**Background**
Data halls lose cooling when supply and exhaust air mix round the ends of rack aisles. We need a kit for a sliding door, with its surrounding wall, that closes one end of an aisle. Yearly volume: 2,000 kits.

**Goals**
- A clear way at least 750 mm wide. A 600 mm wide rack, 1,991 mm high, must roll out upright over a floor without a sill.
- People see each other through the shut door.
- One hand opens it with at most 30 N. It shuts by itself, stays open when pushed right back, and needs no power.
- It holds 20 Pa, with at most 0.5% of the wall's area left open.
- Works cost at most 600 euros.

**Constraints**
- The rack rows stand 1,268 mm apart. The racks may carry no load; the floor slab takes anchors and is level within 3 mm across the opening.
- The aisle roof's end rail lies on the wall at 2,505 mm. Its side beams take two M8 bolts at each side, 2,285 and 2,320 mm up.
- From the rack ends, the door may stand out 180 mm into the corridor. Seen from there, it may cover 120 mm of the right row's end and, when open, 800 mm of the left row's. Cable drops limit fixed parts on the left to 400 mm.
- Loads: 250 N against the head of the doorway, 150 N on the handle in any direction, and a leaf slammed at 0.8 m/s.
- Duty: 40 passages a day for ten years, at 15 to 45 °C.
- Mass at most 130 kg; two people install it.
- Large metal parts within reach are bonded to the hall's earth.
- The maker is an enclosure firm that cuts, forms, welds, machines and coats metal. Its suppliers offer castings, mouldings, profiles, glass, plastics, rubber, springs, drives and standard hardware.

---

Left and right are as seen from the corridor. Sizes are in mm.

## What the aisle end allows

**1. One leaf, sliding left.** Two leaves that both slide left would stand one in front of the other; with 43 more of leaf and gap, the handle would reach 202 into a corridor that gives us 180. Two leaves that part in the middle would park one over the right row, where only 120 is free. One leaf of 975 x 2,000 covers the 962 between the jambs, lapping them by 3.5 and 9.5.

**2. A stroke of 885.** This leaves 875 between the open leaf and the right jamb, and 840 at the floor, where a guide stands out 35. The inner pull reaches 15 behind the wall face, so the leaf must stop before the pull meets the seal on the left jamb. It stops with 29 to spare, as a finger caught there needs 25; a stroke of 900 would leave 14. The left stop reaches 15 further in for this, on a base 79 long, because its nuts cannot move toward the upright. The right stop is the same piece.

**3. The loads that matter.**
- The leaf weighs about 23 kg, or 230 N.
- A slam carries ½ x 23 x 0.8² = 7.4 J.
- A push of 250 N beside one post gives it 250 x 2.052 = 513 N·m at the floor.
- A push of 150 N on the handle of the shut leaf twists it against its stop, 1,066 higher.

## Hanging a long leaf from a short track

**4. An offset carriage.** Hangers near both edges of the leaf would take the track about 600 over the left row. Even this carriage, centred on the leaf, would put its outer wheel 413 out, and the limit is 400. I set it 164 toward the handle side. The fixed parts then end 311 out, and the open leaf runs on past them.

**5. Wheels that cannot lift out.** The price is balance. The leaf's middle lies only 56 inside the outer left wheel, so a resisted push of 230 x 56 / 1,066 = 12 N toward shut starts to lift the right wheels. Two measures answer this:
- The trolleys reach outward to a wheelbase of 440.
- An upper rib stands 1.2 above the wheels' treads. The grooves are 3 deep, so both ribs stay engaged.

With 150 N on the handle, the upper rib takes (160 - 13) / 0.44, or about 335 N, and the left wheels 565 N.

**6. Track and wheels.** The track is a 6063 extrusion, because one section gives both ribs and the screwing face. If 565 N falls on one wheel and spreads over 50 of the 4 thick flange, the root sees 565 x 22 / 133 = 93 MPa, about half of yield. The wheels are acetal on 608 ball bearings, which keep the drag low.

**7. Height and plumb.** Two M8 bolts hang the leaf in open slots of the carriage. Shim packs of 0 to 8, nominally 4, raise, lower and plumb it.

## Shutting without power

**8. A spring reel.** A sloping track would need 15 / 230 of fall, or 58 over the stroke. The floor guide enters the leaf by only 18, so the leaf would climb off it. A bought reel with a viscous brake pulls 15 N at any position.

**9. Stops.** A 12 J damper works over the last 50 at each end. A buffer stops the shut leaf; a 28 N magnet holds the open one against about 19 N from closer, lead and damper spring.

## A wall that stands by itself

**10. Posts and feet.** Each upright is a 76 x 62 x 3 channel. The push gives about 40 MPa in it and some 8 of sway at the head, to which the foot's bending adds. A base no deeper than the post would load its anchors with over 10 kN. I run a folded 5 mm foot 300 back along the row instead. Its front working anchor then sees 513 / 0.19 = 2.7 kN, and the foot 176 MPa at the anchor hole. Pushed out of the aisle, that anchor may see 513 / 0.11 = 4.7 kN. Bare, its edges and anchors would trip people, so a rubber cover slopes down from 52 high, both beside the foot and past its end.

**11. Spacing.** An 80 x 60 x 2 stock tube slides over a fork in each upright and is screwed from above, so it sets the distance between the posts.

**12. Skins.** The posts, headers and cover hold about 48 kg of 1.5 steel sheet. In 2 mm they would add 16 kg and break the mass limit.

**13. Cost.** One upright, foot, fork and trolley each serve both sides. Handed pairs would double the set-ups and the stock.

## Clear panes and closed gaps

**14. Panes.** Two 6 mm polycarbonate panes weigh 12.3 kg. Glass of that thickness would weigh 26 kg, and a slam would then take nearly all of the damper's 12 J. Against the aluminium frame a pane grows 938 x 42e-6 x 25 = 1.0 when warmed by 25 °C; it has 2 of room.

**15. Floor.** A roller on the left post runs in a groove under the leaf over the whole stroke. A second, on the right post, enters as the leaf shuts and holds the closing edge. The leaf's rigid parts clear the floor by 20, and a strip brush reaches to 1 above it.

**16. Edges.** Strip brushes bridge the 10 running gap at both jambs, a rubber lip closes the head, and foam seals the posts to the racks.

## Making 2,000 a year

- **Skins, track plate, forks, feet, carriage, brackets:** laser and press brake, then powder coat. This asks for one inside radius per thickness and holes clear of bends. Nuts are clinched into thin metal.
- **Uprights:** punched and roll-formed; 4,000 alike pay for the rolls.
- **Track, leaf frame, brush holder:** extruded, sawn, drilled in jigs. This asks for even walls and open screw ports.
- **Trolleys and end stops:** laser cut, tapped, zinc plated; the stops are also folded.
- **Wheels, rollers, axles:** turned.
- **Panes:** routed with round corners.
- **Gaskets and head seal:** extruded EPDM, cut to length.
- **Foot covers:** moulded EPDM, a left and a right one.
- **Bought:** reel, dampers, magnet, buffer, bearings, brushes, bonding lead, shims and screws.

## Putting it up

1. At the factory, weld the feet and forks to the uprights, press in the nuts and studs, and fit the skins and seals.
2. Lay both posts down in the corridor, slide their forks into the cross member and screw it. Stand this frame up, slide its feet back between the rack rows and anchor both before letting go.
3. Cover the feet, fit both floor guides, then the top and lower headers.
4. Screw on the track plate, stick on its seals, then screw on the track.
5. Run in the trolleys from the right, then fit the stops, reel and carriage.
6. Build the leaf frame round the gasketed panes; add handles and brush.
7. Set the leaf over the rollers, swing its top in until the bolts hang in the carriage, then shim and tighten.
8. Connect the bonding lead and fit the cover.

## Check against the brief

| Target | Verdict |
|---|---|
| Clear way 750 | Met: 840 at the narrowest |
| 1,991 rack passes, no sill | Met: 2,008 under the lowest strip |
| See through | Met: two clear panes |
| Opens with 30 N | Estimate 15 + 10.5 drag + 2 lead + 2 damper spring = 29.5 N at 20 Pa; to be tested |
| Shuts by itself | Estimate 15 - 10.5 drag - 2 damper spring = 2.5 N left at 20 Pa; to be tested |
| Stays open, no power | 28 N against 19 N; to be tested |
| 0.5% open at 20 Pa | Estimate 0.1%, at corners and floor; to be tested |
| 600 euros | Not costed, which must be done before release; served by shared pieces, stock tube and bought closer |
| Rows 1,268 apart, no load on racks | Spacing met. Only foam touches the racks at rest, but the 250 N push sways the posts by over 6 where their screw heads clear the racks by 3: missed until posts and feet are stiffer or the posts stand further off |
| Floor within 3 | Leaf met: shims give 4 each way. The track needs the lower foot packed; no packing is in the model yet |
| Roof rail at 2,505, beam bolts | Met: 2,355 + 150 = 2,505, holes at 2,285 and 2,320; the roof's load has to come from the buyer |
| 180 into the corridor | Met: 159 at the handle |
| Right row 120 | Met: 107 at the screw heads |
| Left row 800 open, 400 fixed | Met: 658 and 311 |
| 250 N at the head | 176 MPa in the foot against 235, without the twist from anchors 26 to one side; twist, sway and anchors to be worked out |
| 150 N on the handle | Track 93 MPa, about half of yield; wheels, carriage and floor guides to be tested, also with the leaf ajar on one guide |
| Slam at 0.8 m/s | 7.4 J against 12 J; to be tested |
| Ten years, 146,000 passages | To be tested |
| 15 to 45 °C | Panes have room; seals to be tested |
| 130 kg, two people | Mass met: about 117 kg; two people raising the joined posts is still to be tried |
| Bonding | Toothed washers on bare seats, and a coiled lead to the leaf; resistance to be tested |

Weak spots that stay open:
- At 20 Pa a closer of 12 N would barely beat 10.5 N of drag, and the damper spring's 2 N would use up more than the rest over the last 50. The reel's 15 N leaves 2.5 N but raises the opening force to 29.5 N. A track 3 out of level can add 230 x 3 / 1,296 = 0.5 N, which leaves no margin, so the drag must come down.
- The right wheels lift easily and then rely on the upper rib, where wear has to be tested.
- The feet stand 52 high with their covers beside the first racks, whose doors must clear them. How high those doors hang has to come from the buyer; the model has no racks to show it. People can still trip there, though the covers slope: the feet must become lower, or the buyer be asked whether people walk there.
- Taking the leaf out needs two people and tools.

design.py (build123d, millimetres) builds the pieces and their assembly, and ends with product, the parts list, where each made piece names the folder of its shop programs. Its other words: bodies: what moves as one, the first standing still; joins: how the copies of a body hold; joints: a tree, each at 0 in the pose drawn; stops: copies that meet at the end of a range; couples: gears, screws, belts and cables; followers: pushed along until they touch; cables: drawn only; order: each copy with the way it comes from, and how far; show: about six seconds of the product at work; stands: false if it is held, hung or bolted down; mounted: what a wall, door or bench holds; bends: pressed aside as the other moves; carries: the load of its use; yearly: how many are made in a year; spec: the ratings, loads, sizes and flows of such a product; turn: leaves its place by turning. Part 1 of 2:

FILE: design.py
"""Single sliding door that closes the end of a rack aisle, with the leaf shut."""
from math import degrees, radians, sin, tan

from build123d import *


# Sheet
T = 1.5  # panels
TB = 3  # uprights and brackets
BEND_R = 3  # inside radius of their bends; thicker sheet is bent to its own thickness
CARRIAGE_T, AXLE_T, HEAVY_T = 4, 5, 8  # carriage and stops; feet and plates with axles; striker
CORNER, BRACKET_CORNER = BEND_R + T, BEND_R + TB
CLEAR = {3.5: 4, 4: 4.5, 4.2: 4.5, 5: 5.5, 6: 6.6, 8: 9}
PILOT = {3.5: 2.7, 4.2: 3.3}
CLINCH = {4: (5.4, 7.9, 2), 6: (8.7, 11, 4)}  # shank, body, height
WASHER, HEADER_WASHER = 1.6, 1.5
TOOTH4, TOOTH6 = 0.5, 0.7  # toothed washers on seats that are masked bare bond each panel and rail to the uprights

# Posts: x = 0 lies midway between the uprights, y = 0 on the post faces
UPRIGHT_X = 648
UPRIGHT_W, UPRIGHT_D, UPRIGHT_H = 76, 62, 2355
POST_H, POST_D = 2010, UPRIGHT_D + 2 * T
MID_Y = POST_D / 2
NARROW, WIDE = 89, 245  # from an upright's middle to the edges of its post
HALF_W = UPRIGHT_X + NARROW
JAMB_L, JAMB_R = WIDE - UPRIGHT_X, UPRIGHT_X - NARROW
FACE_FLANGE, JAMB_STEP = 42, 14
BACK_FLANGE_Y, NEST_PLAY = 20, 0.5  # room for the coat; the side screws spring the flange in by it
POST_SCREWS_Z = [205 + 400 * i for i in range(5)]
SIDE_Y, SIDE_SCREWS_Z = 31, [405 + 600 * i for i in range(3)]
BEAM_HOLES_Z, EARTH_Z = (2285, 2320), 2250  # in the upright's web: for the aisle's roof beam, and the stud for the hall's bonding lead
RACK_SEAL_X, RACK_SEAL_W, RACK_SEAL_T = 710, 20, 10  # the end racks squeeze it to 7, clear of the screw heads

# Feet: they run back along the rack rows; two M10 anchors each stand behind the post, 160 apart across the wall
FOOT_L, FOOT_W, FOOT_H, FOOT_FRONT = 300, 41, 50, 4
ANCHOR_D, ANCHOR_X, ANCHOR_PITCH = 11, 26, 80

# Foot covers: rubber ramps that start behind the posts and slope down beside the feet and past their ends
RAMP_W, RAMP_TOP, RAMP_CREST, RAMP_TOE, RAMP_PLAY = 70, FOOT_H + 2, 8, 2, 0.5
RAMP_Y = POST_D + 1
RAMP_POCKET = FOOT_FRONT + FOOT_L + RAMP_PLAY - RAMP_Y
RAMP_L = RAMP_POCKET + RAMP_W
NUT_ROOM_D, NUT_ROOM_H = 24, 22  # over each anchor hole, from the floor

# Cross member and forks
CROSS_L, CROSS_H, CROSS_D, CROSS_WALL, CROSS_R, CROSS_Z = 1210, 80, 60, 2, 4, 2052
FORK_REACH, FORK_H, FORK_SLOT_W, FORK_SLOT_L = 180, 74, 22, 46
FORK_HEEL, FORK_D, FORK_SCREWS_X = 22, 42, (70, 150)
CROSS_HOLES_X = [side * (UPRIGHT_X - x) for side in (-1, 1) for x in FORK_SCREWS_X]
FORK_TOP = CROSS_Z + CROSS_H / 2 - CROSS_WALL

# Headers
LOWER_H, LOWER_HOLE, LOWER_SCREW_Z = 127, 14, 2300
LOWER_Z = UPRIGHT_H - LOWER_H
LIP_L, LIP_H, LIP_BACK = 1195, 20, 14
WINDOW_W, WINDOW_H, WINDOW_Z = 229, 108, 11
BLANK_LAP, BLANK_SCREWS = 6, [(x, -13.5) for x in (-100, 100)]
TOP_H, TAB_W, TAB_H, TAB_SCREW, TAB_SLOT = 150, 39, 40, 26, 14
TAB_D = UPRIGHT_D - 2 * TB - 2  # loose in the upright until its screw draws it to the back
TOP_LIP = 20
TOP_SCREWS = [(x, z) for x in (-690, -230, 230, 690) for z in (11, TOP_H - 11)]

# Cover and track plate, flush with the right post
COVER_L, COVER_H, COVER_D, COVER_LIP = 1682, 191, 64, 18
COVER_X, COVER_Z = HALF_W - COVER_L / 2, LOWER_Z - COVER_H
HOOK_SCREW_PITCH, COVER_SCREW_Y = 205, -52
COVER_SCREWS_X = (-517, -217, 217, 517)  # the outer two go into the track plate, the inner two through it into the hooks
HOOKS_X, HOOK_L, HOOK_D = (-302, 302), 245, 32
HOOK_SCREWS_X = [x + side * HOOK_SCREW_PITCH / 2 for x in HOOKS_X for side in (-1, 1)]
PLATE_Z, PLATE_END_Z, PLATE_SCREW_Z = 2019, 2062, 2050
PLATE_T = 2
PLATE_Y, PLATE_HALF = T - PLATE_T, COVER_L / 2 - BEND_R - PLATE_T
STRIP_L, STRIP_W, STRIP_T, STRIP_Z = 540, 28, 2, 2008

# Leaf
LEAF_W, LEAF_H, LEAF_D, LEAF_Z = 975, 2000, 33, 52
LEAF_GAP, STROKE, STRIKE_LAP = 10, 885, 9.5
LEAF_X, LEAF_Y = JAMB_R + STRIKE_LAP - LEAF_W / 2, -LEAF_GAP - LEAF_D / 2
LEAF_FRONT, LEAF_MID, LEAF_TOP = -LEAF_GAP - LEAF_D, LEAF_Z + LEAF_H / 2, LEAF_Z + LEAF_H
SASH, MID_SASH = 40, 80
RAIL_L, LIGHT_H = LEAF_W - 2 * SASH, (LEAF_H - 2 * SASH - MID_SASH) / 2
WALL, RAIL_WALL, GROOVE_W, GROOVE_D, PORT_OFF, ACCESS = 2, 4, 10, 12, 7, 8.5
RAIL_PORTS = (RAIL_WALL + PORT_OFF, SASH - GROOVE_D - PORT_OFF)
MID_PORTS = (GROOVE_D + PORT_OFF, MID_SASH - GROOVE_D - PORT_OFF)
FRAME_SCREWS_Z = [side * (LEAF_H / 2 - u) for side in (-1, 1) for u in RAIL_PORTS] + [u - MID_SASH / 2 for u in MID_PORTS]
PANE_T, PANE_LAP, PANE_R, GASKET_T, GASKET_LIP, SQUEEZE = 6, 9, 3, 2, 1.5, 0.5
PANE_W, PANE_H = RAIL_L + 2 * PANE_LAP, LIGHT_H + 2 * PANE_LAP
SIDE_GASKET_L = LIGHT_H + 2 * (GROOVE_D - GASKET_T)
HANDLE_PITCH, HANDLE_W, HANDLE_T, HANDLE_EDGE, HANDLE_OUT, HANDLE_R = 180, 24, 14, 5, 37, 21
HANDLE_X, HANDLE_Z, HANDLE_TAP = LEAF_X + (LEAF_W - SASH) / 2, (-HANDLE_PITCH / 2, HANDLE_PITCH / 2), 16
SLEEVE_D, SLEEVE_WALL, SLEEVE_L, SLEEVE_HOLE = 11, 2, LEAF_D - WALL, 11.5
PULL_L, PULL_OUT, PULL_LEFT, PULL_RIGHT = 204, 25, 22.5, 9.5
HOLDER_H, BRUSH_H, BRUSH_SCREWS_X = 32, 19, [254 * (i - 1.5) for i in range(4)]
BRUSH_BACK_W, BRUSH_BACK_H, BRUSH_PLAY = 5.5, 7, 0.5  # strip brush with a 5.5 x 7 back
HOLDER_WALL, HOLDER_MOUTH, CRIMP_L, BRUSH_SLOT = 2.5, 3.5, 10, BRUSH_BACK_W + BRUSH_PLAY
BRUSH_Y = HOLDER_WALL + BRUSH_SLOT / 2 - LEAF_D / 2

# Carriage: heights from the top of the leaf
CARRIAGE_X, CARRIAGE_L, CARRIAGE_H = LEAF_X + 164, 392, 71
CARRIAGE_GAP = 4  # filled with shims: packs of 0 to 8 raise, lower and plumb the hung leaf
CARRIAGE_FLANGE_L, CARRIAGE_FLANGE_D, CARRIAGE_EAR_H, CARRIAGE_EAR_D = 280, 15, 30, 22
GROUP_X, GROUP_Z, GROUP_PITCH, SPARE_Z = 168, 37, 26, (37, 61)
HANGER_X, NOTCH_W, NOTCH_H = 123, 30, 24  # a 13 mm spanner reaches the hanger bolts through the notches
SOLE_L, SHIM_L, SHIM_W = 330, 35, 30
STRIKER_Z, STRIKER_D = 34, 30
RIVNUT_D, RIVNUT_L, RIVNUT_HEAD, RIVNUT_HOLE = 11, 19, 14, 21

# Track and trolleys: heights from the wheels' axes
TRACK_Z, TRACK_L, TRACK_H, TRACK_WALL, RIB_W = 2166, 1555, 62, 4, 5.5
LIFT = 1.2  # over the treads: more than the extrusion's 0.8 of scatter, less than the grooves are deep
TRACK_X = COVER_X - PLATE_HALF + 1 + TRACK_L / 2  # with the reel off, a trolley runs out at the right end
TRACK_SCREWS_X, TRACK_FACE = (-800, -324, 0, 324), PLATE_Y - TRACK_WALL
WHEEL_D, TREAD_D, WHEEL_W, WHEEL_GROOVE, WHEEL_BORE, WHEEL_SEAT, WHEEL_PITCH = 46, 40, 12.5, 6, 19, 21.9, 52
WHEELS_X = sorted(CARRIAGE_X + side * (GROUP_X + x) for side in (-1, 1) for x in (0, WHEEL_PITCH))
BEARING_BORE, BEARING_D, BEARING_W, BEARING_RING = 8, 22, 7, 12.5  # ISO 15, size 608
TROLLEY_Y = LEAF_FRONT + CARRIAGE_T
TROLLEY_BACK = TROLLEY_Y + AXLE_T
TROLLEY_TOP, TROLLEY_WAIST, STEM_W = 31, 20, 44
BOLTS_Z = LEAF_TOP + GROUP_Z - TRACK_Z
COLLAR_D, COLLAR_L = 11.5, LEAF_Y - BEARING_W / 2 - TROLLEY_BACK
SEAT_D, AXLE_L, RIVET_HOLE, SPIGOT_D, RIVET_D, RIVET_H = 8.005, 13.5, 7, 6.8, 10, 2
SPIGOT_L = round((AXLE_T * RIVET_HOLE**2 + RIVET_H * RIVET_D**2) / SPIGOT_D**2, 1)  # before it is riveted
CLIP_D, CLIP_T, CLIP_GROOVE = 7.6, 0.8, 0.9  # DIN 471, size 8
BORE_CLIP_D, BORE_CLIP_T, BORE_CLIP_GROOVE = 23, 1, 1.1  # DIN 472, size 22
CLIP_Z = COLLAR_L + BEARING_W

# End stops: a damper brakes the striker over the last 50 each way; then it meets the buffer or the magnet
BUFFER_D, BUFFER_L = 20, 15
DAMPER_D, DAMPER_L, DAMPER_NOSE, DAMPER_STROKE, ROD_D, CAP_D, CAP_L = 12, 90, 5, 50, 4, 10, 8
STOP_REACH = HEAVY_T / 2 + BUFFER_L
STOP_SHUT, STOP_OPEN = CARRIAGE_X + STOP_REACH, CARRIAGE_X - STOP_REACH - STROKE
STOP_Z, STOP_H, STOP_BASE, STOP_D = LEAF_TOP + 56, 44, 79, 32
DAMPER_Y, DAMPER_Z = -20, 10  # the buffer and the screws lie as far to the other side of the stop's middle
STOP_SCREWS_X, STOP_ADJUST = (41, 63), 4  # the left stop's nuts lie just outside the upright

# Closer and bonding lead
# The closer's 15 N shuts the leaf against 10.5 N of drag with 20 Pa in the aisle, and 2 N of damper spring.
REEL_X, REEL_Y, REEL_W, REEL_T, REEL_SCREW_X = 562, -46, 56, 20, 35
EYE_X, EYE_Z, EYE_D, EYE_T = 64, 22, 10, 1.2
WIRE_X, WIRE_Y = CARRIAGE_X + GROUP_X + EYE_X, TROLLEY_Y - EYE_T / 2
LEAD_LEAF_X, LEAD_FRAME_X = CARRIAGE_X - GROUP_X, 715  # the lead lies on top of the track, from a lug of the left trolley
LUG_W, LUG_Z = 16, 38
LEAD_Z = TRACK_Z + LUG_Z
TERMINAL_L, TERMINAL_T, BARREL_D = 16, 0.8, 4
BARREL_Z = TOOTH4 + (BARREL_D + TERMINAL_T) / 2

# Lower guide, keeper and seals
# The corners of the leaf and the ends of its guide groove stay open, about 0.1% of the wall.
GUIDE_Z, GUIDE_TOP, GUIDE_X, GUIDE_ARM, GUIDE_SCREWS_Z = 6, 78, 24, 22, (38, 64)
GUIDE_GROOVE = LEAF_D - 3 * HOLDER_WALL - BRUSH_SLOT
GUIDE_Y = -LEAF_GAP - HOLDER_WALL - GUIDE_GROOVE / 2
ROLLERS_X, ROLLER_Z = (JAMB_L + GUIDE_X, JAMB_R - GUIDE_X), GUIDE_Z + AXLE_T + WASHER  # the right one holds the shut leaf's closing edge
SHOULDER_D, SHOULDER_L = 8, 20  # ISO 7379, M6
ROLLER_D, ROLLER_BORE, ROLLER_W = GUIDE_GROOVE - 1.5, SHOULDER_D + 0.2, SHOULDER_L - 0.3
SEAL_BASE, SEAL_T, SEAL_LIP, SEAL_BEAD, SEAL_SLOPE, HEAD_SEAL_Z = 10, 2, 1, 3, 25, 2040
SEAL_PRESS = 0.3 * SEAL_BEAD  # the head seal's lip is drawn free; the leaf bends it back so far
JAMB_SEAL_Y, JAMB_SEAL_L, CARRIER_T, BRISTLE_X, BRISTLE_T = 8, 1998, 5, 3.5, 1
BRISTLE_L, BRISTLE_R = JAMB_SEAL_Y + LEAF_GAP + 4, 21  # the jamb brushes reach 4 past the back of the leaf, which bends them to this radius

# Hole patterns
UPRIGHT_HOLES_Z = [*POST_SCREWS_Z, PLATE_SCREW_Z, TRACK_Z, LOWER_SCREW_Z]
TRACK_NUTS_X = [*TRACK_SCREWS_X, REEL_X - REEL_SCREW_X, REEL_X + REEL_SCREW_X]
TRACK_HOLES_X = sorted(x - TRACK_X for x in (-UPRIGHT_X, *TRACK_NUTS_X))
PLATE_NUTS = [(x, TRACK_Z) for x in TRACK_NUTS_X]
PLATE_NUTS += [(stop + side * x, STOP_Z + side * DAMPER_Z) for side, stop in ((-1, STOP_OPEN), (1, STOP_SHUT)) for x in STOP_SCREWS_X]
PLATE_SCREWS = [(-UPRIGHT_X, PLATE_SCREW_Z), (UPRIGHT_X, PLATE_SCREW_Z), (UPRIGHT_X, TRACK_Z)]
GROUP = [(x * GROUP_PITCH / 2, z * GROUP_PITCH / 2) for x in (-1, 1) for z in (-1, 1)]
CARRIAGE_SCREWS = [(side * GROUP_X + x, GROUP_Z + z) for side in (-1, 1) for x, z in GROUP]
TOP_RAIL_HOLES = [CARRIAGE_X - LEAF_X + x for x in (-HANGER_X, HANGER_X)]

MIN, MID, MAX = Align.MIN, Align.CENTER, Align.MAX


def folded(t, *points, r=None):
    """Section of sheet t thick that lies to the left of a line, with inside radius r at its corners."""
    r = r or max(BEND_R, t)
    near = [Vector(p) for p in points]
    left = [Vector(0, 0, 1).cross(b - a).normalized() for a, b in zip(near, near[1:])]
    far = [p + (a + b) * (t / (1 + a.dot(b))) for p, a, b in zip(near, left[:1] + left, left + left[-1:])]
    with BuildSketch() as section:
        Polygon(*near, *reversed(far), align=None)
        for p, q, a, b in zip(near[1:], far[1:], left, left[1:]):
            inside, outside = (q, p) if a.cross(b).Z > 0 else (p, q)
            fillet(section.vertices().sort_by_distance(inside)[0], r)
            fillet(section.vertices().sort_by_distance(outside)[0], r + t)
    return section.sketch


def holes(plane, points, d, depth):
    """Holes in the piece in hand, from a plane along its normal."""
    with BuildSketch(plane) as circles:
        with Locations(*points):
            Circle(d / 2)
    extrude(circles.sketch, amount=depth, mode=Mode.SUBTRACT)


def across(y):
    """The plane at y, seen from the front; its normal points to the front."""
    return Plane.XZ.offset(-y)


# Posts

def make_upright():
    x, y = UPRIGHT_W / 2, UPRIGHT_D / 2
    with BuildPart() as upright:
        with BuildSketch():
            add(folded(TB, (x, y), (-x, y), (-x, -y), (x, -y)))
        extrude(amount=UPRIGHT_H)
        holes(across(y), [(0, z) for z in UPRIGHT_HOLES_Z], CLINCH[6][0], UPRIGHT_D)
        with BuildSketch(across(y)):
            with Locations((0, UPRIGHT_H - TAB_SCREW)):
                SlotOverall(TAB_SLOT, CLEAR[6], rotation=90)
        extrude(amount=UPRIGHT_D, mode=Mode.SUBTRACT)
        holes(Plane.YZ.offset(-x), [(0, z) for z in BEAM_HOLES_Z], CLEAR[8], TB)
        holes(Plane.YZ.offset(-x), [(0, EARTH_Z)], 6, TB)
    return upright.part


def make_foot():  # welded across the flanges of the upright; alike at both ends, so that it serves either post
    with BuildPart() as foot:
        with BuildSketch(Plane.XZ):
            add(folded(AXLE_T, (0, FOOT_H), (0, 0), (FOOT_W, 0)))
        extrude(amount=FOOT_L / 2, both=True)
        fillet(foot.edges().filter_by(Axis.X).group_by(Axis.Z)[-1] + foot.edges().filter_by(Axis.Z).group_by(Axis.X)[-1], 6)
        holes(Plane.XY, [(ANCHOR_X, ANCHOR_PITCH * (i - 1.5)) for i in range(4)], ANCHOR_D, AXLE_T)
    return foot.part


def make_left_foot_cover():  # set down over the foot and stuck to it
    with BuildPart() as cover:
        with BuildSketch(across(RAMP_L)):
            Polygon((0, 0), (RAMP_W, 0), (RAMP_W, RAMP_TOE), (RAMP_CREST, RAMP_TOP), (0, RAMP_TOP), align=None)
        extrude(amount=RAMP_L)
        with BuildSketch(Plane.YZ):  # the end slopes as the side does
            Polygon((RAMP_L, RAMP_TOE), (RAMP_L, RAMP_TOP), (RAMP_L - RAMP_W + RAMP_CREST, RAMP_TOP), align=None)
        extrude(amount=RAMP_W, mode=Mode.SUBTRACT)
        leg, base, bend = AXLE_T + RAMP_PLAY, FOOT_W + RAMP_PLAY, 2 * AXLE_T + RAMP_PLAY
        with BuildSketch(across(RAMP_POCKET)):
            Polygon((0, 0), (base, 0), (base, AXLE_T), (bend, AXLE_T), (leg, bend), (leg, FOOT_H), (0, FOOT_H), align=None)
        extrude(amount=RAMP_POCKET, mode=Mode.SUBTRACT)
        middle = FOOT_FRONT + FOOT_L / 2 - RAMP_Y
        holes(Plane.XY, [(ANCHOR_X, middle + ANCHOR_PITCH * (i - 1.5)) for i in (1, 2, 3)], NUT_ROOM_D, NUT_ROOM_H)
    return cover.part


def make_right_foot_cover():
    return mirror(make_left_foot_cover(), about=Plane.YZ)


def make_fork():
    web = UPRIGHT_D / 2 - TB
    with BuildPart() as fork:
        with BuildSketch(Plane.YZ.offset(-FORK_HEEL)):
            add(folded(TB, (web - FORK_D, -FORK_H), (web, -FORK_H), (web, 0), (web - FORK_D, 0)))
        extrude(amount=FORK_HEEL + FORK_REACH)
        fillet(fork.edges().filter_by(Axis.Z).group_by(Axis.Y)[0].group_by(Axis.X)[-1], 12)
        with BuildSketch(across(web)):  # the slot takes no bolt, as the cross member is screwed from above
            with Locations((FORK_REACH, -FORK_H / 2)):
                SlotOverall(2 * FORK_SLOT_L, FORK_SLOT_W)
        extrude(amount=TB, mode=Mode.SUBTRACT)
        holes(across(web), [(0, PLATE_SCREW_Z - FORK_TOP)], CLINCH[6][1] + 3, TB)
        holes(Plane.XY, [(x, 0) for x in FORK_SCREWS_X], CLINCH[6][0], -TB)
    return fork.part


def make_cross_member():
    with BuildPart() as tube:
        with BuildSketch(Plane.YZ):
            RectangleRounded(CROSS_D, CROSS_H, CROSS_R)
            offset(amount=-CROSS_WALL, mode=Mode.SUBTRACT)
        extrude(amount=CROSS_L / 2, both=True)
        holes(Plane.XY, [(x, 0) for x in CROSS_HOLES_X], CLEAR[6], CROSS_H / 2)
    return tube.part


def post_face(inward, jamb):
    with BuildPart() as face:
        with BuildSketch():
            add(folded(T, (-NARROW, FACE_FLANGE), (-NARROW, 0), (jamb, 0), (jamb, FACE_FLANGE)))
        extrude(amount=POST_H)
        holes(across(T), [(0, z) for z in POST_SCREWS_Z], CLEAR[6], T)
        holes(Plane.YZ.offset(-NARROW), [(SIDE_Y, z) for z in SIDE_SCREWS_Z], CLEAR[4.2], NARROW + jamb)
        holes(Plane.YZ.offset(inward * jamb), [(SIDE_Y, z) for z in GUIDE_SCREWS_Z], CLEAR[6], -inward * T)
    return face.part


def post_back(inward, *jamb):
    """The back of a post nests in its face; jamb is the line of its inner edge."""
    outer = -inward * (NARROW - T - NEST_PLAY)
    with BuildPart() as back:
        with BuildSketch():
            add(folded(T, *[*jamb, (outer, POST_D), (outer, BACK_FLANGE_Y)][::inward]))
        extrude(amount=POST_H)
        holes(across(POST_D), [(0, z) for z in POST_SCREWS_Z], CLEAR[6], T)
        holes(Plane.YZ.offset(-NARROW), [(SIDE_Y, z) for z in SIDE_SCREWS_Z], PILOT[4.2], NARROW + WIDE)
        with BuildSketch(across(POST_D)):  # the foot and its weld pass through
            with Locations((inward * (UPRIGHT_W + AXLE_T) / 2, 0)):
                RectangleRounded(3 * AXLE_T + 2, 2 * (FOOT_H + 2), T)
            with Locations((inward * (UPRIGHT_W + FOOT_W) / 2, 0)):
                RectangleRounded(FOOT_W + 2, 2 * (AXLE_T + 2), T)
        extrude(amount=T, mode=Mode.SUBTRACT)
        holes(Plane.YZ.offset(jamb[0][0]), [(SIDE_Y, z) for z in GUIDE_SCREWS_Z], CLINCH[6][0], -inward * T)
    return back.part


def make_narrow_face():
    return post_face(-1, NARROW)


def make_narrow_back():
    return post_back(-1, (T - NARROW, BACK_FLANGE_Y), (T - NARROW, POST_D))


def make_wide_face():
    return post_face(1, WIDE)

def make_wide_back():
    step_x, step_y = WIDE + JAMB_STEP, FACE_FLANGE + BEND_R
    return post_back(1, (WIDE - T, BACK_FLANGE_Y), (WIDE - T, step_y), (step_x, step_y), (step_x, POST_D))


# Headers

def make_lower_header():
    with BuildPart() as header:
        with BuildSketch(across(T)):
            Rectangle(2 * HALF_W, LOWER_H, align=(MID, MIN))
            with Locations((0, WINDOW_Z)):
                RectangleRounded(WINDOW_W, WINDOW_H, T, align=(MID, MIN), mode=Mode.SUBTRACT)
        extrude(amount=T)
        with BuildSketch(Plane.YZ):
            add(folded(T, (0, T), (0, -CORNER), (LIP_BACK, -CORNER), (LIP_BACK, -LIP_H)))
        extrude(amount=LIP_L / 2, both=True)
        holes(across(T), [(x, LOWER_SCREW_Z - LOWER_Z) for x in (-UPRIGHT_X, UPRIGHT_X)], LOWER_HOLE, T)
        holes(across(LIP_BACK + T), BLANK_SCREWS, PILOT[4.2], T)
    return header.part


def make_header_blank():  # shuts the window from behind
    with BuildPart() as blank:
        with BuildSketch(Plane.YZ):
            add(folded(T, (T, WINDOW_Z + WINDOW_H + BLANK_LAP), (T, -BEND_R), (LIP_BACK + T, -BEND_R), (LIP_BACK + T, -LIP_H)))
        extrude(amount=WINDOW_W / 2 + BLANK_LAP, both=True)
        holes(across(LIP_BACK + 2 * T), BLANK_SCREWS, CLEAR[4.2], T)
    return blank.part


def make_top_header():
    d = POST_D - T
    with BuildPart() as header:
        with BuildSketch(Plane.YZ):
            add(folded(T, (d, TOP_H - TOP_LIP), (d, TOP_H), (0, TOP_H), (0, 0), (d, 0), (d, TOP_LIP)))
        extrude(amount=HALF_W - CORNER, both=True)
        with BuildSketch(Plane.XY.offset(CORNER)):
            add(folded(T, (-HALF_W, d), (-HALF_W, 0), (HALF_W, 0), (HALF_W, d)))
        extrude(amount=TOP_H - 2 * CORNER)
        holes(across(d), TOP_SCREWS, PILOT[4.2], T)
    return header.part


def make_header_back():
    with BuildPart() as back:
        with BuildSketch(across(T)):
            RectangleRounded(2 * HALF_W, TOP_H, CORNER, align=(MID, MIN))
        extrude(amount=T)
        holes(across(T), TOP_SCREWS, CLEAR[4.2], T)
    return back.part

def make_header_tab():
    y = TAB_D / 2
    with BuildPart() as tab:
        with BuildSketch(Plane.YZ):
            add(folded(TB, (y, -TAB_H), (y, 0), (-y, 0), (-y, -TAB_H)))
        extrude(amount=TAB_W / 2, both=True)
        fillet(tab.edges().filter_by(Axis.Y).group_by(Axis.Z)[0], 3)
        holes(across(y), [(0, -TAB_SCREW)], CLEAR[6], TAB_D)
        holes(across(y), [(0, -TAB_SCREW)], CLINCH[6][0], TB)
    return tab.part


# Track, its plate and its cover

def make_track_plate():
    top, low, front, end = LOWER_Z - T - TRACK_Z, PLATE_END_Z - TRACK_Z, T - COVER_D, COVER_L / 2
    with BuildPart() as plate:
        with BuildSketch(Plane.YZ):
            add(folded(PLATE_T, (T, PLATE_Z - TRACK_Z), (T, top), (front + BEND_R, top)))
        extrude(amount=PLATE_HALF, both=True)
        with BuildSketch(Plane.XY.offset(low)):  # the leaf runs out under the ends
            add(folded(PLATE_T, (end, front), (end, T), (-end, T), (-end, front)))
        extrude(amount=top - BEND_R - PLATE_T - low)
        for places, d in (([*PLATE_SCREWS, (-UPRIGHT_X, TRACK_Z)], CLEAR[6]), (PLATE_NUTS, CLINCH[6][0]), ([(LEAD_FRAME_X, LEAD_Z)], CLINCH[4][0])):
            holes(across(T), [(x - COVER_X, z - TRACK_Z) for x, z in places], d, PLATE_T)
        for places, d in ((COVER_SCREWS_X[::3], CLINCH[4][0]), (COVER_SCREWS_X[1:3], CLEAR[4])):
            holes(Plane.XY.offset(top), [(x, COVER_SCREW_Y) for x in places], d, -PLATE_T)
    return plate.part


def track_section():
    rib = LEAF_Y - PLATE_Y
    with BuildSketch() as section:
        Rectangle(RIB_W / 2 - rib, TRACK_H, align=(MAX, MID))
        fillet(section.vertices(), 1)
        with Locations((-TRACK_WALL, 0)):
            RectangleRounded(TRACK_H, TRACK_H - 2 * TRACK_WALL, 2, align=(MAX, MID), mode=Mode.SUBTRACT)
        for side, crown in ((-1, TREAD_D / 2), (1, TREAD_D / 2 + LIFT)):  # running rib below, anti-lift rib above
            with Locations((rib, side * (crown + TRACK_H / 2) / 2)):
                SlotOverall(TRACK_H / 2 - crown, RIB_W, rotation=90)
    return section.sketch


def make_track():
    with BuildPart() as track:
        with BuildSketch(Plane.YZ):
            add(track_section())
        extrude(amount=TRACK_L / 2, both=True)
        holes(across(0), [(x, 0) for x in TRACK_HOLES_X], CLEAR[6], TRACK_WALL)
    return track.part


def make_cover():
    with BuildPart() as cover:
        with BuildSketch(Plane.YZ):
            add(folded(T, (0, COVER_H), (-COVER_D, COVER_H), (-COVER_D, 0), (COVER_LIP - COVER_D, 0)))
        extrude(amount=COVER_L / 2, both=True)
        holes(Plane.XY, [(x, COVER_SCREW_Y) for x in HOOK_SCREWS_X], CLEAR[3.5], T)
        holes(Plane.XY.offset(COVER_H), [(x, COVER_SCREW_Y) for x in COVER_SCREWS_X], CLEAR[4], -T)
    return cover.part


def make_cover_hook():  # clamped under the track plate's top flange, it ties the cover's lower edge to the frame
    front, top = T - COVER_D, COVER_H - T - PLATE_T
    with BuildPart() as hook:
        with BuildSketch(Plane.YZ):
            add(folded(T, (front + HOOK_D, top), (front, top), (front, T), (COVER_LIP - COVER_D, T)))
        extrude(amount=HOOK_L / 2, both=True)
        holes(Plane.XY.offset(T), [(side * HOOK_SCREW_PITCH / 2, COVER_SCREW_Y) for side in (-1, 1)], PILOT[3.5], T)
        holes(Plane.XY.offset(top), [(x - middle, COVER_SCREW_Y) for x, middle in zip(COVER_SCREWS_X[1:3], HOOKS_X)], CLINCH[4][0], -T)
    return hook.part


def make_end_stop():  # its slots set where the leaf stops
    with BuildPart() as stop:
        with BuildSketch():
            add(folded(CARRIAGE_T, (0, -STOP_D), (0, PLATE_Y), (-STOP_BASE, PLATE_Y)))
        extrude(amount=STOP_H / 2, both=True)
        with BuildSketch(across(PLATE_Y)):
            with Locations(*[(-x, -DAMPER_Z) for x in STOP_SCREWS_X]):
                SlotCenterToCenter(2 * STOP_ADJUST, CLEAR[6])
        extrude(amount=CARRIAGE_T, mode=Mode.SUBTRACT)
        holes(Plane.YZ, [(DAMPER_Y, -DAMPER_Z)], CLEAR[6], -CARRIAGE_T)
        holes(Plane.YZ, [(DAMPER_Y, DAMPER_Z)], DAMPER_D, -CARRIAGE_T)
    return stop.part


# Running gear

def make_trolley():  # turned over for the other side, so that both reach outward
    with BuildPart() as trolley:
        with BuildSketch(Plane.XZ) as plate:
            with Locations((-STEM_W / 2, TROLLEY_TOP)):
                Rectangle(STEM_W + WHEEL_PITCH, TROLLEY_TOP + TROLLEY_WAIST, align=(MIN, MAX))
                Rectangle(STEM_W, TROLLEY_TOP - BOLTS_Z + STEM_W / 2, align=(MIN, MAX))
            Rectangle(LUG_W, LUG_Z + LUG_W / 2, align=(MID, MIN))
            fillet(plate.vertices(), 4)
        extrude(amount=AXLE_T / 2, both=True)
        holes(across(AXLE_T / 2), [(0, 0), (WHEEL_PITCH, 0)], RIVET_HOLE, AXLE_T)
        holes(across(AXLE_T / 2), [(x, BOLTS_Z + z) for x, z in GROUP] + [(EYE_X, EYE_Z)], 5, AXLE_T)
        holes(across(AXLE_T / 2), [(0, LUG_Z)], 4, AXLE_T)
    return trolley.part


def make_axle(riveted=True):  # seat for a 608 bearing
    with BuildPart() as axle:
        Cylinder(SEAT_D / 2, AXLE_L, align=(MID, MID, MIN))
        chamfer(axle.edges().sort_by(Axis.Z)[-1], 0.4)
        Cylinder(COLLAR_D / 2, COLLAR_L, align=(MID, MID, MIN))
        with BuildSketch(Plane.XY.offset(CLIP_Z)):
            Circle(SEAT_D)
            Circle(CLIP_D / 2, mode=Mode.SUBTRACT)
        extrude(amount=CLIP_GROOVE, mode=Mode.SUBTRACT)
        if riveted:
            Cylinder(RIVET_HOLE / 2, AXLE_T, align=(MID, MID, MAX))
            with Locations((0, 0, -AXLE_T)):
                Cylinder(RIVET_D / 2, RIVET_H, align=(MID, MID, MAX))
        else:
            Cylinder(SPIGOT_D / 2, SPIGOT_L, align=(MID, MID, MAX))
    return axle.part


def make_wheel():
    with BuildPart() as wheel:
        with BuildSketch(Plane.XZ):
            with Locations((WHEEL_BORE / 2, 0)):
                Rectangle((WHEEL_D - WHEEL_BORE) / 2, WHEEL_W, align=(MIN, MID))
            with Locations((0, -BEARING_W / 2)):
                Rectangle(WHEEL_SEAT / 2, WHEEL_W, align=(MIN, MIN), mode=Mode.SUBTRACT)
            with Locations((0, BEARING_W / 2)):
                Rectangle(BORE_CLIP_D / 2, BORE_CLIP_GROOVE, align=(MIN, MIN), mode=Mode.SUBTRACT)
            with Locations(((TREAD_D + WHEEL_GROOVE) / 2, 0)):
                Circle(WHEEL_GROOVE / 2, mode=Mode.SUBTRACT)
        revolve(axis=Axis.Z)
    return wheel.part


def make_carriage():
    t = CARRIAGE_T
    end = CARRIAGE_L / 2 + 2 * t
    with BuildPart() as carriage:
        with BuildSketch(across(t)) as web:
            with Locations((0, CARRIAGE_GAP)):
                Rectangle(CARRIAGE_L, CARRIAGE_H - CARRIAGE_GAP, align=(MID, MIN))
            fillet(web.vertices().group_by(Axis.Y)[-1], 8)
            with Locations((0, CARRIAGE_H - 2.5 * t)):  # reliefs for the flanges
                Rectangle(CARRIAGE_FLANGE_L + 2 * t, CARRIAGE_H, align=(MID, MIN), mode=Mode.SUBTRACT)
            Rectangle(SOLE_L + 2 * t, CARRIAGE_GAP + 2.5 * t, align=(MID, MIN), mode=Mode.SUBTRACT)
        extrude(amount=t)
        with BuildSketch(Plane.YZ):  # the sole, to which the leaf is bolted
            add(folded(t, (0, GROUP_Z), (0, CARRIAGE_GAP), (LEAF_D, CARRIAGE_GAP)))
        extrude(amount=SOLE_L / 2, both=True)
        with BuildSketch(Plane.YZ):
            add(folded(t, (t, GROUP_Z), (t, CARRIAGE_H), (-CARRIAGE_FLANGE_D, CARRIAGE_H)))
        extrude(amount=CARRIAGE_FLANGE_L / 2, both=True)
        with BuildSketch(Plane.XY.offset(CARRIAGE_GAP)):
            add(folded(t, (GROUP_X, 0), (end, 0), (end, CARRIAGE_EAR_D)))
            mirror(about=Plane.YZ)
        extrude(amount=CARRIAGE_EAR_H - CARRIAGE_GAP)
        with BuildSketch(across(2 * t)):
            with Locations((-HANGER_X, 0), (HANGER_X, 0)):
                RectangleRounded(NOTCH_W, 2 * NOTCH_H, t)
        extrude(amount=2 * t, mode=Mode.SUBTRACT)
        with BuildSketch():  # the bolts slide in through the notches, and their heads carry the leaf at once
            with Locations((-HANGER_X, 0), (HANGER_X, 0)):
                SlotCenterToCenter(LEAF_D, CLEAR[8], rotation=90)
        extrude(amount=CARRIAGE_GAP + t, mode=Mode.SUBTRACT)
        holes(across(t), CARRIAGE_SCREWS + [(x, z) for x in (-GROUP_X, GROUP_X) for z in SPARE_Z], CLEAR[5], t)
    return carriage.part


def make_striker():  # welded behind the middle of the carriage
    with BuildPart() as striker:
        with BuildSketch(Plane.YZ) as outline:
            Rectangle(STRIKER_D, CARRIAGE_H - STRIKER_Z, align=(MIN, MIN))
            fillet(outline.vertices().group_by(Axis.X)[-1], 4)
        extrude(amount=HEAVY_T / 2, both=True)
    return striker.part


def make_guide_bracket():
    toe = GUIDE_X + GUIDE_ARM / 2
    with BuildPart() as bracket:
        with BuildSketch(across(FACE_FLANGE)):
            add(folded(AXLE_T, (0, GUIDE_TOP), (0, GUIDE_Z), (toe, GUIDE_Z)))
        extrude(amount=FACE_FLANGE - BACK_FLANGE_Y)
        with BuildSketch(Plane.XY.offset(GUIDE_Z)):
            with Locations((GUIDE_X, GUIDE_Y)):
                Circle(GUIDE_ARM / 2)
                Rectangle(GUIDE_ARM, SIDE_Y - GUIDE_Y, align=(MID, MIN))
                Circle(6 / 2, mode=Mode.SUBTRACT)
        extrude(amount=AXLE_T)
        with BuildSketch(Plane.YZ):
            with Locations(*[(SIDE_Y, z) for z in GUIDE_SCREWS_Z]):
                SlotOverall(10, CLEAR[6])
        extrude(amount=AXLE_T, mode=Mode.SUBTRACT)
    return bracket.part


def make_keeper_bracket():
    return mirror(make_guide_bracket(), about=Plane.YZ)


def make_guide_roller():
    with BuildPart() as roller:
        Cylinder(ROLLER_D / 2, ROLLER_W, align=(MID, MID, MIN))
        Hole(ROLLER_BORE / 2)
    return roller.part


# Leaf

def sash_section(width, grooves, ports=(), outer_wall=WALL):
    """Hollow profile from x = 0 to width, with glazing grooves at these edges; a screw port is (x, turn, stem)."""
    with BuildSketch() as section:
        RectangleRounded(width, LEAF_D, 1, align=(MIN, MID))
        with Locations(*[(x, 0) for x in grooves]):
            Rectangle(2 * GROOVE_D, GROOVE_W, mode=Mode.SUBTRACT)
        with BuildSketch(mode=Mode.SUBTRACT):
            with Locations((outer_wall, 0)):
                Rectangle(width - outer_wall - WALL, LEAF_D - 2 * WALL, align=(MIN, MID))
            with Locations(*[(x, 0) for x in grooves]):
                Rectangle(2 * (GROOVE_D + WALL), GROOVE_W + 2 * WALL, mode=Mode.SUBTRACT)
        for x, turn, stem in ports:
            with Locations(Location((x, 0), turn)):
                Rectangle(stem, 1.5 * WALL, align=(MAX, MID))
                Circle(PILOT[4.2] / 2 + WALL)
                Circle(PILOT[4.2] / 2, mode=Mode.SUBTRACT)
                Polygon((0, 0), (5, -5 * tan(radians(30))), (5, 5 * tan(radians(30))), align=None, mode=Mode.SUBTRACT)
    return section.sketch


def stile_section():
    return sash_section(SASH, [SASH])


def rail_section():  # the outer port stands on the side wall, so that a rivet nut can swell behind the outer wall
    return sash_section(SASH, [SASH], [(RAIL_PORTS[0], 90, LEAF_D / 2), (RAIL_PORTS[1], 180, PORT_OFF)], RAIL_WALL)


def mid_rail_section():
    return sash_section(MID_SASH, [0, MID_SASH], [(MID_PORTS[0], 0, PORT_OFF), (MID_PORTS[1], 180, PORT_OFF)])


def make_stile():
    with BuildPart() as stile:
        with BuildSketch():
            add(stile_section())
        extrude(amount=LEAF_H / 2, both=True)
        holes(Plane.YZ, [(0, z) for z in FRAME_SCREWS_Z], ACCESS, WALL)
        holes(Plane.YZ, [(0, z) for z in FRAME_SCREWS_Z], CLEAR[4.2], SASH)
        holes(across(WALL - LEAF_D / 2), [(SASH / 2, z) for z in HANDLE_Z], CLEAR[6], WALL)
    return stile.part


def make_handle_stile():
    with BuildPart() as stile:
        add(make_stile())
        holes(across(LEAF_D / 2), [(SASH / 2, z) for z in HANDLE_Z], SLEEVE_HOLE, WALL)
    return stile.part


def rail(section, places=(), d=0, depth=0):
    """A rail lies along z, with its outer face at x = 0; holes are drilled in through that face."""
    with BuildPart() as bar:
        with BuildSketch():
            add(section)
        extrude(amount=RAIL_L / 2, both=True)
        if places:
            holes(Plane.YZ, [(0, z) for z in places], d, depth)
            with Locations(*[Location((depth, 0, z), (0, 90, 0)) for z in places]):
                Cone(d / 2, 0, 0.3 * d, align=(MID, MID, MIN), mode=Mode.SUBTRACT)
    return bar.part


def make_top_rail():
    with BuildPart() as bar:
        add(rail(rail_section(), TOP_RAIL_HOLES, RIVNUT_D, RIVNUT_HOLE))
        with Locations(*[Location((0, 0, z), (0, 90, 0)) for z in TOP_RAIL_HOLES]):
            Cone(RIVNUT_HEAD / 2, 0, RIVNUT_HEAD / 2, align=(MID, MID, MIN), mode=Mode.SUBTRACT)
    return bar.part


def make_middle_rail():
    return rail(mid_rail_section())


def make_bottom_rail():
    return rail(rail_section(), BRUSH_SCREWS_X, PILOT[4.2], RAIL_WALL + 1)


def make_pane():
    with BuildPart() as pane:
        with BuildSketch():
            RectangleRounded(PANE_W, PANE_H, PANE_R)
        extrude(amount=PANE_T / 2, both=True)
    return pane.part


def gasket_section():
    """Channel with its mouth at x = 0; a bead on each lip presses the pane, squeezed by a fifth."""
    inside = GROOVE_W - 2 * GASKET_LIP
    with BuildSketch() as section:
        Rectangle(GROOVE_D, GROOVE_W, align=(MAX, MID))
        Rectangle(GROOVE_D - GASKET_T, inside, align=(MAX, MID), mode=Mode.SUBTRACT)
        with Locations((-2, -inside / 2), (-2, inside / 2)):
            Circle((inside - PANE_T) / 2 + SQUEEZE)
    return section.sketch


def profile(section, length):
    with BuildPart() as bar:
        with BuildSketch():
            add(section)
        extrude(amount=length / 2, both=True)
    return bar.part


def make_rail_gasket():
    return profile(gasket_section(), RAIL_L)


def make_side_gasket():
    return profile(gasket_section(), SIDE_GASKET_L)


def make_handle():
    z = HANDLE_PITCH / 2
    with BuildPart() as handle:
        with BuildLine(Plane.YZ):
            FilletPolyline((0, -z), (-HANDLE_OUT, -z), (-HANDLE_OUT, z), (0, z), radius=HANDLE_R)
        with BuildSketch(Plane.XZ):
            with Locations((0, -z)):
                RectangleRounded(HANDLE_W, HANDLE_T, HANDLE_EDGE)
        sweep()
        holes(Plane.XZ, [(0, -z), (0, z)], 6, HANDLE_TAP)
    return handle.part


def make_sleeve():  # keeps the handle's screws from crushing the stile
    with BuildPart() as sleeve:
        Cylinder(SLEEVE_D / 2, SLEEVE_L)
        Hole(SLEEVE_D / 2 - SLEEVE_WALL)
    return sleeve.part


def make_inner_pull():
    with BuildPart() as pull:
        with BuildSketch():
            add(folded(TB, (-PULL_LEFT, PULL_OUT), (-PULL_LEFT, 0), (PULL_RIGHT, 0)))
        extrude(amount=PULL_L / 2, both=True)
        fillet(pull.edges().filter_by(Axis.X).group_by(Axis.Y)[-1], 8)
        holes(across(TB), [(0, z) for z in HANDLE_Z], CLEAR[6], TB)
    return pull.part

def holder_section(play=BRUSH_PLAY):
    """The brush slot lies at the front; behind it the guide roller runs in the open groove."""
    with BuildSketch() as section:
        Rectangle(LEAF_D, HOLDER_H, align=(MID, MAX))
        with Locations((0, -HOLDER_WALL)):
            Rectangle(LEAF_D - 2 * HOLDER_WALL, HOLDER_H, align=(MID, MAX), mode=Mode.SUBTRACT)
        with Locations((BRUSH_Y, -HOLDER_H)):
            Rectangle(BRUSH_SLOT + 2 * HOLDER_WALL, BRUSH_BACK_H + play + 2 * HOLDER_WALL, align=(MID, MIN))
            Rectangle(HOLDER_MOUTH, HOLDER_WALL, align=(MID, MIN), mode=Mode.SUBTRACT)
        with Locations((BRUSH_Y, HOLDER_WALL - HOLDER_H)):
            Rectangle(BRUSH_BACK_W + play, BRUSH_BACK_H + play, align=(MID, MIN), mode=Mode.SUBTRACT)
    return section.sketch


def make_brush_holder(crimped=True):
    with BuildPart() as holder:
        with BuildSketch(Plane.YZ):
            add(holder_section())
        extrude(amount=LEAF_W / 2 - (CRIMP_L if crimped else 0), both=True)
        if crimped:  # both ends of the slot are pinched onto the brush
            with BuildSketch(*[Plane.YZ.offset(side * (LEAF_W - CRIMP_L) / 2) for side in (-1, 1)]):
                add(holder_section(play=0))
            extrude(amount=CRIMP_L / 2, both=True)
        holes(Plane.XY, [(x, 0) for x in BRUSH_SCREWS_X], CLEAR[4.2], -HOLDER_WALL)
    return holder.part


# Seals

def strip_section():
    with BuildSketch() as section:
        Rectangle(STRIP_T, STRIP_W)
    return section.sketch


def rack_seal_section():
    with BuildSketch() as section:
        Rectangle(RACK_SEAL_W, RACK_SEAL_T, align=(MID, MIN))
    return section.sketch


def head_seal_section():
    """The base sticks to the track plate at x = 0; the long lip slopes down to the top rail."""
    reach = PLATE_Y + LEAF_GAP + SEAL_PRESS - SEAL_BEAD / 2 - SEAL_T + SEAL_LIP
    with BuildSketch() as section:
        Rectangle(SEAL_T, SEAL_BASE, align=(MAX, MIN))
        with Locations(Location((SEAL_LIP - SEAL_T - reach, SEAL_LIP - reach / tan(radians(SEAL_SLOPE))), 90 - SEAL_SLOPE)):
            Rectangle(reach / sin(radians(SEAL_SLOPE)), SEAL_LIP, align=(MIN, MID))
            Circle(SEAL_BEAD / 2)
    return section.sketch


def make_cover_strip():
    return profile(strip_section(), STRIP_L)


def make_rack_seal():
    return profile(rack_seal_section(), POST_H)


def make_head_seal():
    return profile(head_seal_section(), LEAF_W)


# Bought parts

def ring(outside, bore, height):
    with BuildPart() as part:
        Cylinder(outside / 2, height, align=(MID, MID, MIN))
        Hole(bore / 2)
    return part.part

def screw(d, length, head_d, head_h, drive="socket"):
    """Round head on z = 0, shank toward -z; drive is socket, cap or cross."""
    with BuildPart() as part:
        Cylinder(head_d / 2, head_h, align=(MID, MID, MIN))
        fillet(part.edges().sort_by(Axis.Z)[-1], head_h * (0.1 if drive == "cap" else 0.8))
        Cylinder(d / 2, length, align=(MID, MID, MAX))
        if drive == "cross":
            chamfer(part.edges().sort_by(Axis.Z)[0], 0.4 * d)
        with BuildSketch(Plane.XY.offset(head_h)):
            if drive == "cross":
                Rectangle(d, d / 5)
                Rectangle(d / 5, d)
            else:
                RegularPolygon(d / 3, 6, major_radius=False)
        extrude(amount=-0.6 * head_h, mode=Mode.SUBTRACT)
    return part.part


def button(d, length):  # ISO 7380
    return screw(d, length, {4: 7.6, 5: 9.5, 6: 10.5}[d], 0.55 * d)


def tapping(d, length):
    return screw(d, length, 1.9 * d, 0.83 * d, "cross")


def hexagon(flats, height, d, length=0):
    """A bolt, or without a length a nut."""
    with BuildPart() as part:
        with BuildSketch():
            RegularPolygon(flats / 2, 6, major_radius=False)
        extrude(amount=height)
        if length:
            Cylinder(d / 2, length, align=(MID, MID, MAX))
        else:
            Hole(d / 2)
    return part.part


def flanged(flange_d, flange_h, d, length, bore=0):
    """Clinch nut, buffer or magnet: a body on z = 0 and a shank below it."""
    with BuildPart() as part:
        Cylinder(flange_d / 2, flange_h, align=(MID, MID, MIN))
        Cylinder(d / 2, length, align=(MID, MID, MAX))
        if bore:
            Hole(bore / 2)
    return part.part


def clinch_nut(d):
    shank, body, height = CLINCH[d]
    return flanged(body, height, shank, 0.9, d)


def make_rivet_nut():
    with BuildPart() as nut:
        Cylinder(RIVNUT_D / 2, RIVNUT_L, align=(MID, MID, MAX))
        Cone(RIVNUT_D / 2, RIVNUT_HEAD / 2, (RIVNUT_HEAD - RIVNUT_D) / 2, align=(MID, MID, MAX))
        Hole(8 / 2)
    return nut.part


def make_hanger_bolt():  # DIN 6921
    with BuildPart() as bolt:
        add(hexagon(13, 8, 8, 25))
        Cylinder(17 / 2, 1.2, align=(MID, MID, MIN))
    return bolt.part


def make_shim():
    with BuildPart() as shim:
        with BuildSketch():
            RectangleRounded(SHIM_L, SHIM_W, 2)
            with Locations((0, SHIM_W / 2)):
                SlotCenterToCenter(SHIM_W, CLEAR[8], rotation=90, mode=Mode.SUBTRACT)
        extrude(amount=CARRIAGE_GAP)
    return shim.part


def make_shoulder_screw():
    with BuildPart() as part:
        Cylinder(6 / 2, 11, align=(MID, MID, MAX))
        with Locations((0, 0, SHOULDER_L)):
            add(screw(SHOULDER_D, SHOULDER_L, 13, 5.5, "cap"))
    return part.part


def make_damper():
    with BuildPart() as body:
        Cylinder(DAMPER_D / 2, DAMPER_L, align=(MID, MID, MAX))
        Cylinder(ROD_D / 2 + 0.05, DAMPER_L - 10, align=(MID, MID, MAX), mode=Mode.SUBTRACT)
    return body.part


def make_terminal():
    with BuildPart() as terminal:
        with BuildSketch():
            Circle(4)
            Rectangle(TERMINAL_L, BARREL_D, align=(MIN, MID))
            Circle(4.3 / 2, mode=Mode.SUBTRACT)
        extrude(amount=TERMINAL_T)
        with BuildSketch(Plane.YZ.offset(TERMINAL_L)):
            with Locations((0, (BARREL_D + TERMINAL_T) / 2)):
                Circle(BARREL_D / 2)
        extrude(amount=-TERMINAL_L / 2)
    return terminal.part


def circlip(outside, bore, t):
    with BuildPart() as clip:
        add(ring(outside, bore, t))
        Box(outside, bore / 6, 2 * t, align=(MIN, MID, MID), mode=Mode.SUBTRACT)
    return clip.part


def make_plug():
    with BuildPart() as plug:
        add(flanged(10, 1, CLEAR[6] - 0.1, WALL))
        with Locations((0, 0, -WALL)):
            Cone(2.5, CLEAR[6] / 2 + 0.4, 3, align=(MID, MID, MAX))
    return plug.part


def make_brush():  # the bristles are drawn as tufts
    tuft = 5
    with BuildPart() as brush:
        Box(LEAF_W, BRUSH_BACK_W, BRUSH_BACK_H, align=(MID, MID, MIN))
        with GridLocations(tuft, 0, LEAF_W // tuft, 1):
            Box(tuft - 1, 3, BRUSH_H + HOLDER_WALL, align=(MID, MID, MAX))
    return brush.part


def make_jamb_seal(trail):
    """The carrier sticks to the jamb at x = 0; the bristles trail the way the leaf shuts, and are drawn as one sheet"""
    with BuildSketch() as section:
        with BuildLine():
            JernArc((BRISTLE_X, JAMB_SEAL_Y), (0, -1), BRISTLE_R, trail * degrees(BRISTLE_L / BRISTLE_R))
        trace(line_width=BRISTLE_T)
        with Locations((0, JAMB_SEAL_Y)):
            Rectangle(CARRIER_T, SEAL_BASE, align=(MIN, MIN))
    return profile(section.sketch, JAMB_SEAL_L)


def make_reel():
    with BuildPart() as reel:
        with BuildSketch(across(REEL_Y)):
            RectangleRounded(REEL_W, REEL_W, 6)
        extrude(amount=REEL_T / 2, both=True)
        with BuildSketch(across(TRACK_FACE)):
            Rectangle(REEL_W - 8, 32)
        extrude(amount=TRACK_FACE - REEL_Y)
        with BuildSketch(across(TRACK_FACE)):
            SlotCenterToCenter(2 * REEL_SCREW_X, 16)
            with Locations((-REEL_SCREW_X, 0), (REEL_SCREW_X, 0)):
                Circle(CLEAR[6] / 2, mode=Mode.SUBTRACT)
        extrude(amount=TB)
    return reel.part


# Ways in which a piece's own z can point
UP, DOWN, FRONT, BACK, LEFT, RIGHT = (0, 0, 0), (180, 0, 0), (90, 0, 0), (-90, 0, 0), (0, -90, 0), (0, 90, 0)
TURNED, FLIPPED, ALONG = (0, 0, 180), (0, 180, 0), (0, 90, 90)


def at(x, y, z, way=UP):
    return Location((x, y, z), way)


if __name__ == "__main__":
    posts = [at(-UPRIGHT_X, MID_Y, 0), at(UPRIGHT_X, MID_Y, 0, TURNED)]
    uprights_x = (-UPRIGHT_X, UPRIGHT_X)
    sides = [(-HALF_W, LEFT), (JAMB_L, RIGHT), (JAMB_R, LEFT), (HALF_W, RIGHT)]
    stops = [at(STOP_OPEN, 0, STOP_Z), at(STOP_SHUT, 0, STOP_Z, FLIPPED)]
    stop_seats = [p * at(-x, PLATE_Y - CARRIAGE_T, -DAMPER_Z, FRONT) for p in stops for x in STOP_SCREWS_X]
    hangers_x = (CARRIAGE_X - HANGER_X, CARRIAGE_X + HANGER_X)
    axles = [at(x, TROLLEY_BACK, TRACK_Z, BACK) for x in WHEELS_X]
    guide_seats = [at(x, SIDE_Y, z, way) for x, way in ((JAMB_L, RIGHT), (JAMB_R, LEFT)) for z in GUIDE_SCREWS_Z]
    stiles = [at(LEAF_X - LEAF_W / 2, LEAF_Y, LEAF_MID), at(LEAF_X + LEAF_W / 2, LEAF_Y, LEAF_MID, FLIPPED)]
    lights_z = [LEAF_MID + side * (MID_SASH + LIGHT_H) / 2 for side in (-1, 1)]
    handle_z = [LEAF_MID + z for z in HANDLE_Z]
    hubs = [p * at(0, 0, COLLAR_L + BEARING_W / 2, DOWN) for p in axles]
    upright_nuts = [(TB, BACK, UPRIGHT_HOLES_Z), (UPRIGHT_D - TB, FRONT, POST_SCREWS_Z)]
    post_seats = [at(x, y, z, way) for x in uprights_x for y, way in ((0, FRONT), (POST_D, BACK)) for z in reversed(POST_SCREWS_Z)]
    bonded_seats = post_seats[::len(POST_SCREWS_Z)]  # the top screw of each skin
    earth_seats = [p * at(TB - UPRIGHT_W / 2, 0, EARTH_Z, RIGHT) for p in posts]
    fork_seats = [p * at(x, 0, CROSS_Z + CROSS_H / 2) for p in posts for x in FORK_SCREWS_X]
    back_seats = [at(x, POST_D, UPRIGHT_H + z, BACK) for x, z in TOP_SCREWS]
    lead_seats = [at(LEAD_FRAME_X, PLATE_Y, LEAD_Z, (90, 0, 180)), at(LEAD_LEAF_X, TROLLEY_BACK, LEAD_Z, BACK)]
    on_tooth4, on_tooth6 = at(0, 0, TOOTH4), at(0, 0, TOOTH6)

    upright, foot, fork, header_tab = make_upright(), make_foot(), make_fork(), make_header_tab()
    end_stop, cover_hook, trolley, axle, wheel = make_end_stop(), make_cover_hook(), make_trolley(), make_axle(), make_wheel()
    pane, rail_gasket, side_gasket, roller = make_pane(), make_rail_gasket(), make_side_gasket(), make_guide_roller()
    cover_strip, rack_seal, sleeve = make_cover_strip(), make_rack_seal(), make_sleeve()
    clip, bore_clip = circlip(10.6, CLIP_D, CLIP_T), circlip(BORE_CLIP_D, 18, BORE_CLIP_T)
    m4_short, m4, m5 = button(4, 6), button(4, 8), button(5, 8)
    m6, m6_medium, m6_long, m6_handle = button(6, 10), button(6, 12), button(6, 16), button(6, 50)
    short_screw, sheet_screw, frame_screw, lip_screw = tapping(4.2, 9.5), tapping(4.2, 13), tapping(4.2, 32), tapping(3.5, 9.5)
    hanger_bolt, rivet_nut, shim, shoulder_screw = make_hanger_bolt(), make_rivet_nut(), make_shim(), make_shoulder_screw()
    nut4, nut6, lock_nut6, damper_nut = clinch_nut(4), clinch_nut(6), hexagon(10, 7, 6), hexagon(18, 6, DAMPER_D)
    washer, header_washer, tooth4, tooth6 = ring(12, 6.4, WASHER), ring(25, 6.4, HEADER_WASHER), ring(8, 4.3, TOOTH4), ring(11, 6.4, TOOTH6)
    inner_ring, outer_ring = ring(BEARING_RING, BEARING_BORE, BEARING_W), ring(BEARING_D, BEARING_RING + 0.1, BEARING_W)
    buffer, plug, terminal = flanged(BUFFER_D, BUFFER_L, 6, 15), make_plug(), make_terminal()
    stud, earth_nut = Cylinder(6 / 2, 16, align=(MID, MID, MIN)), hexagon(10, 5.2, 6)
    damper, damper_rod = make_damper(), flanged(CAP_D, CAP_L, ROD_D, DAMPER_STROKE + 20)
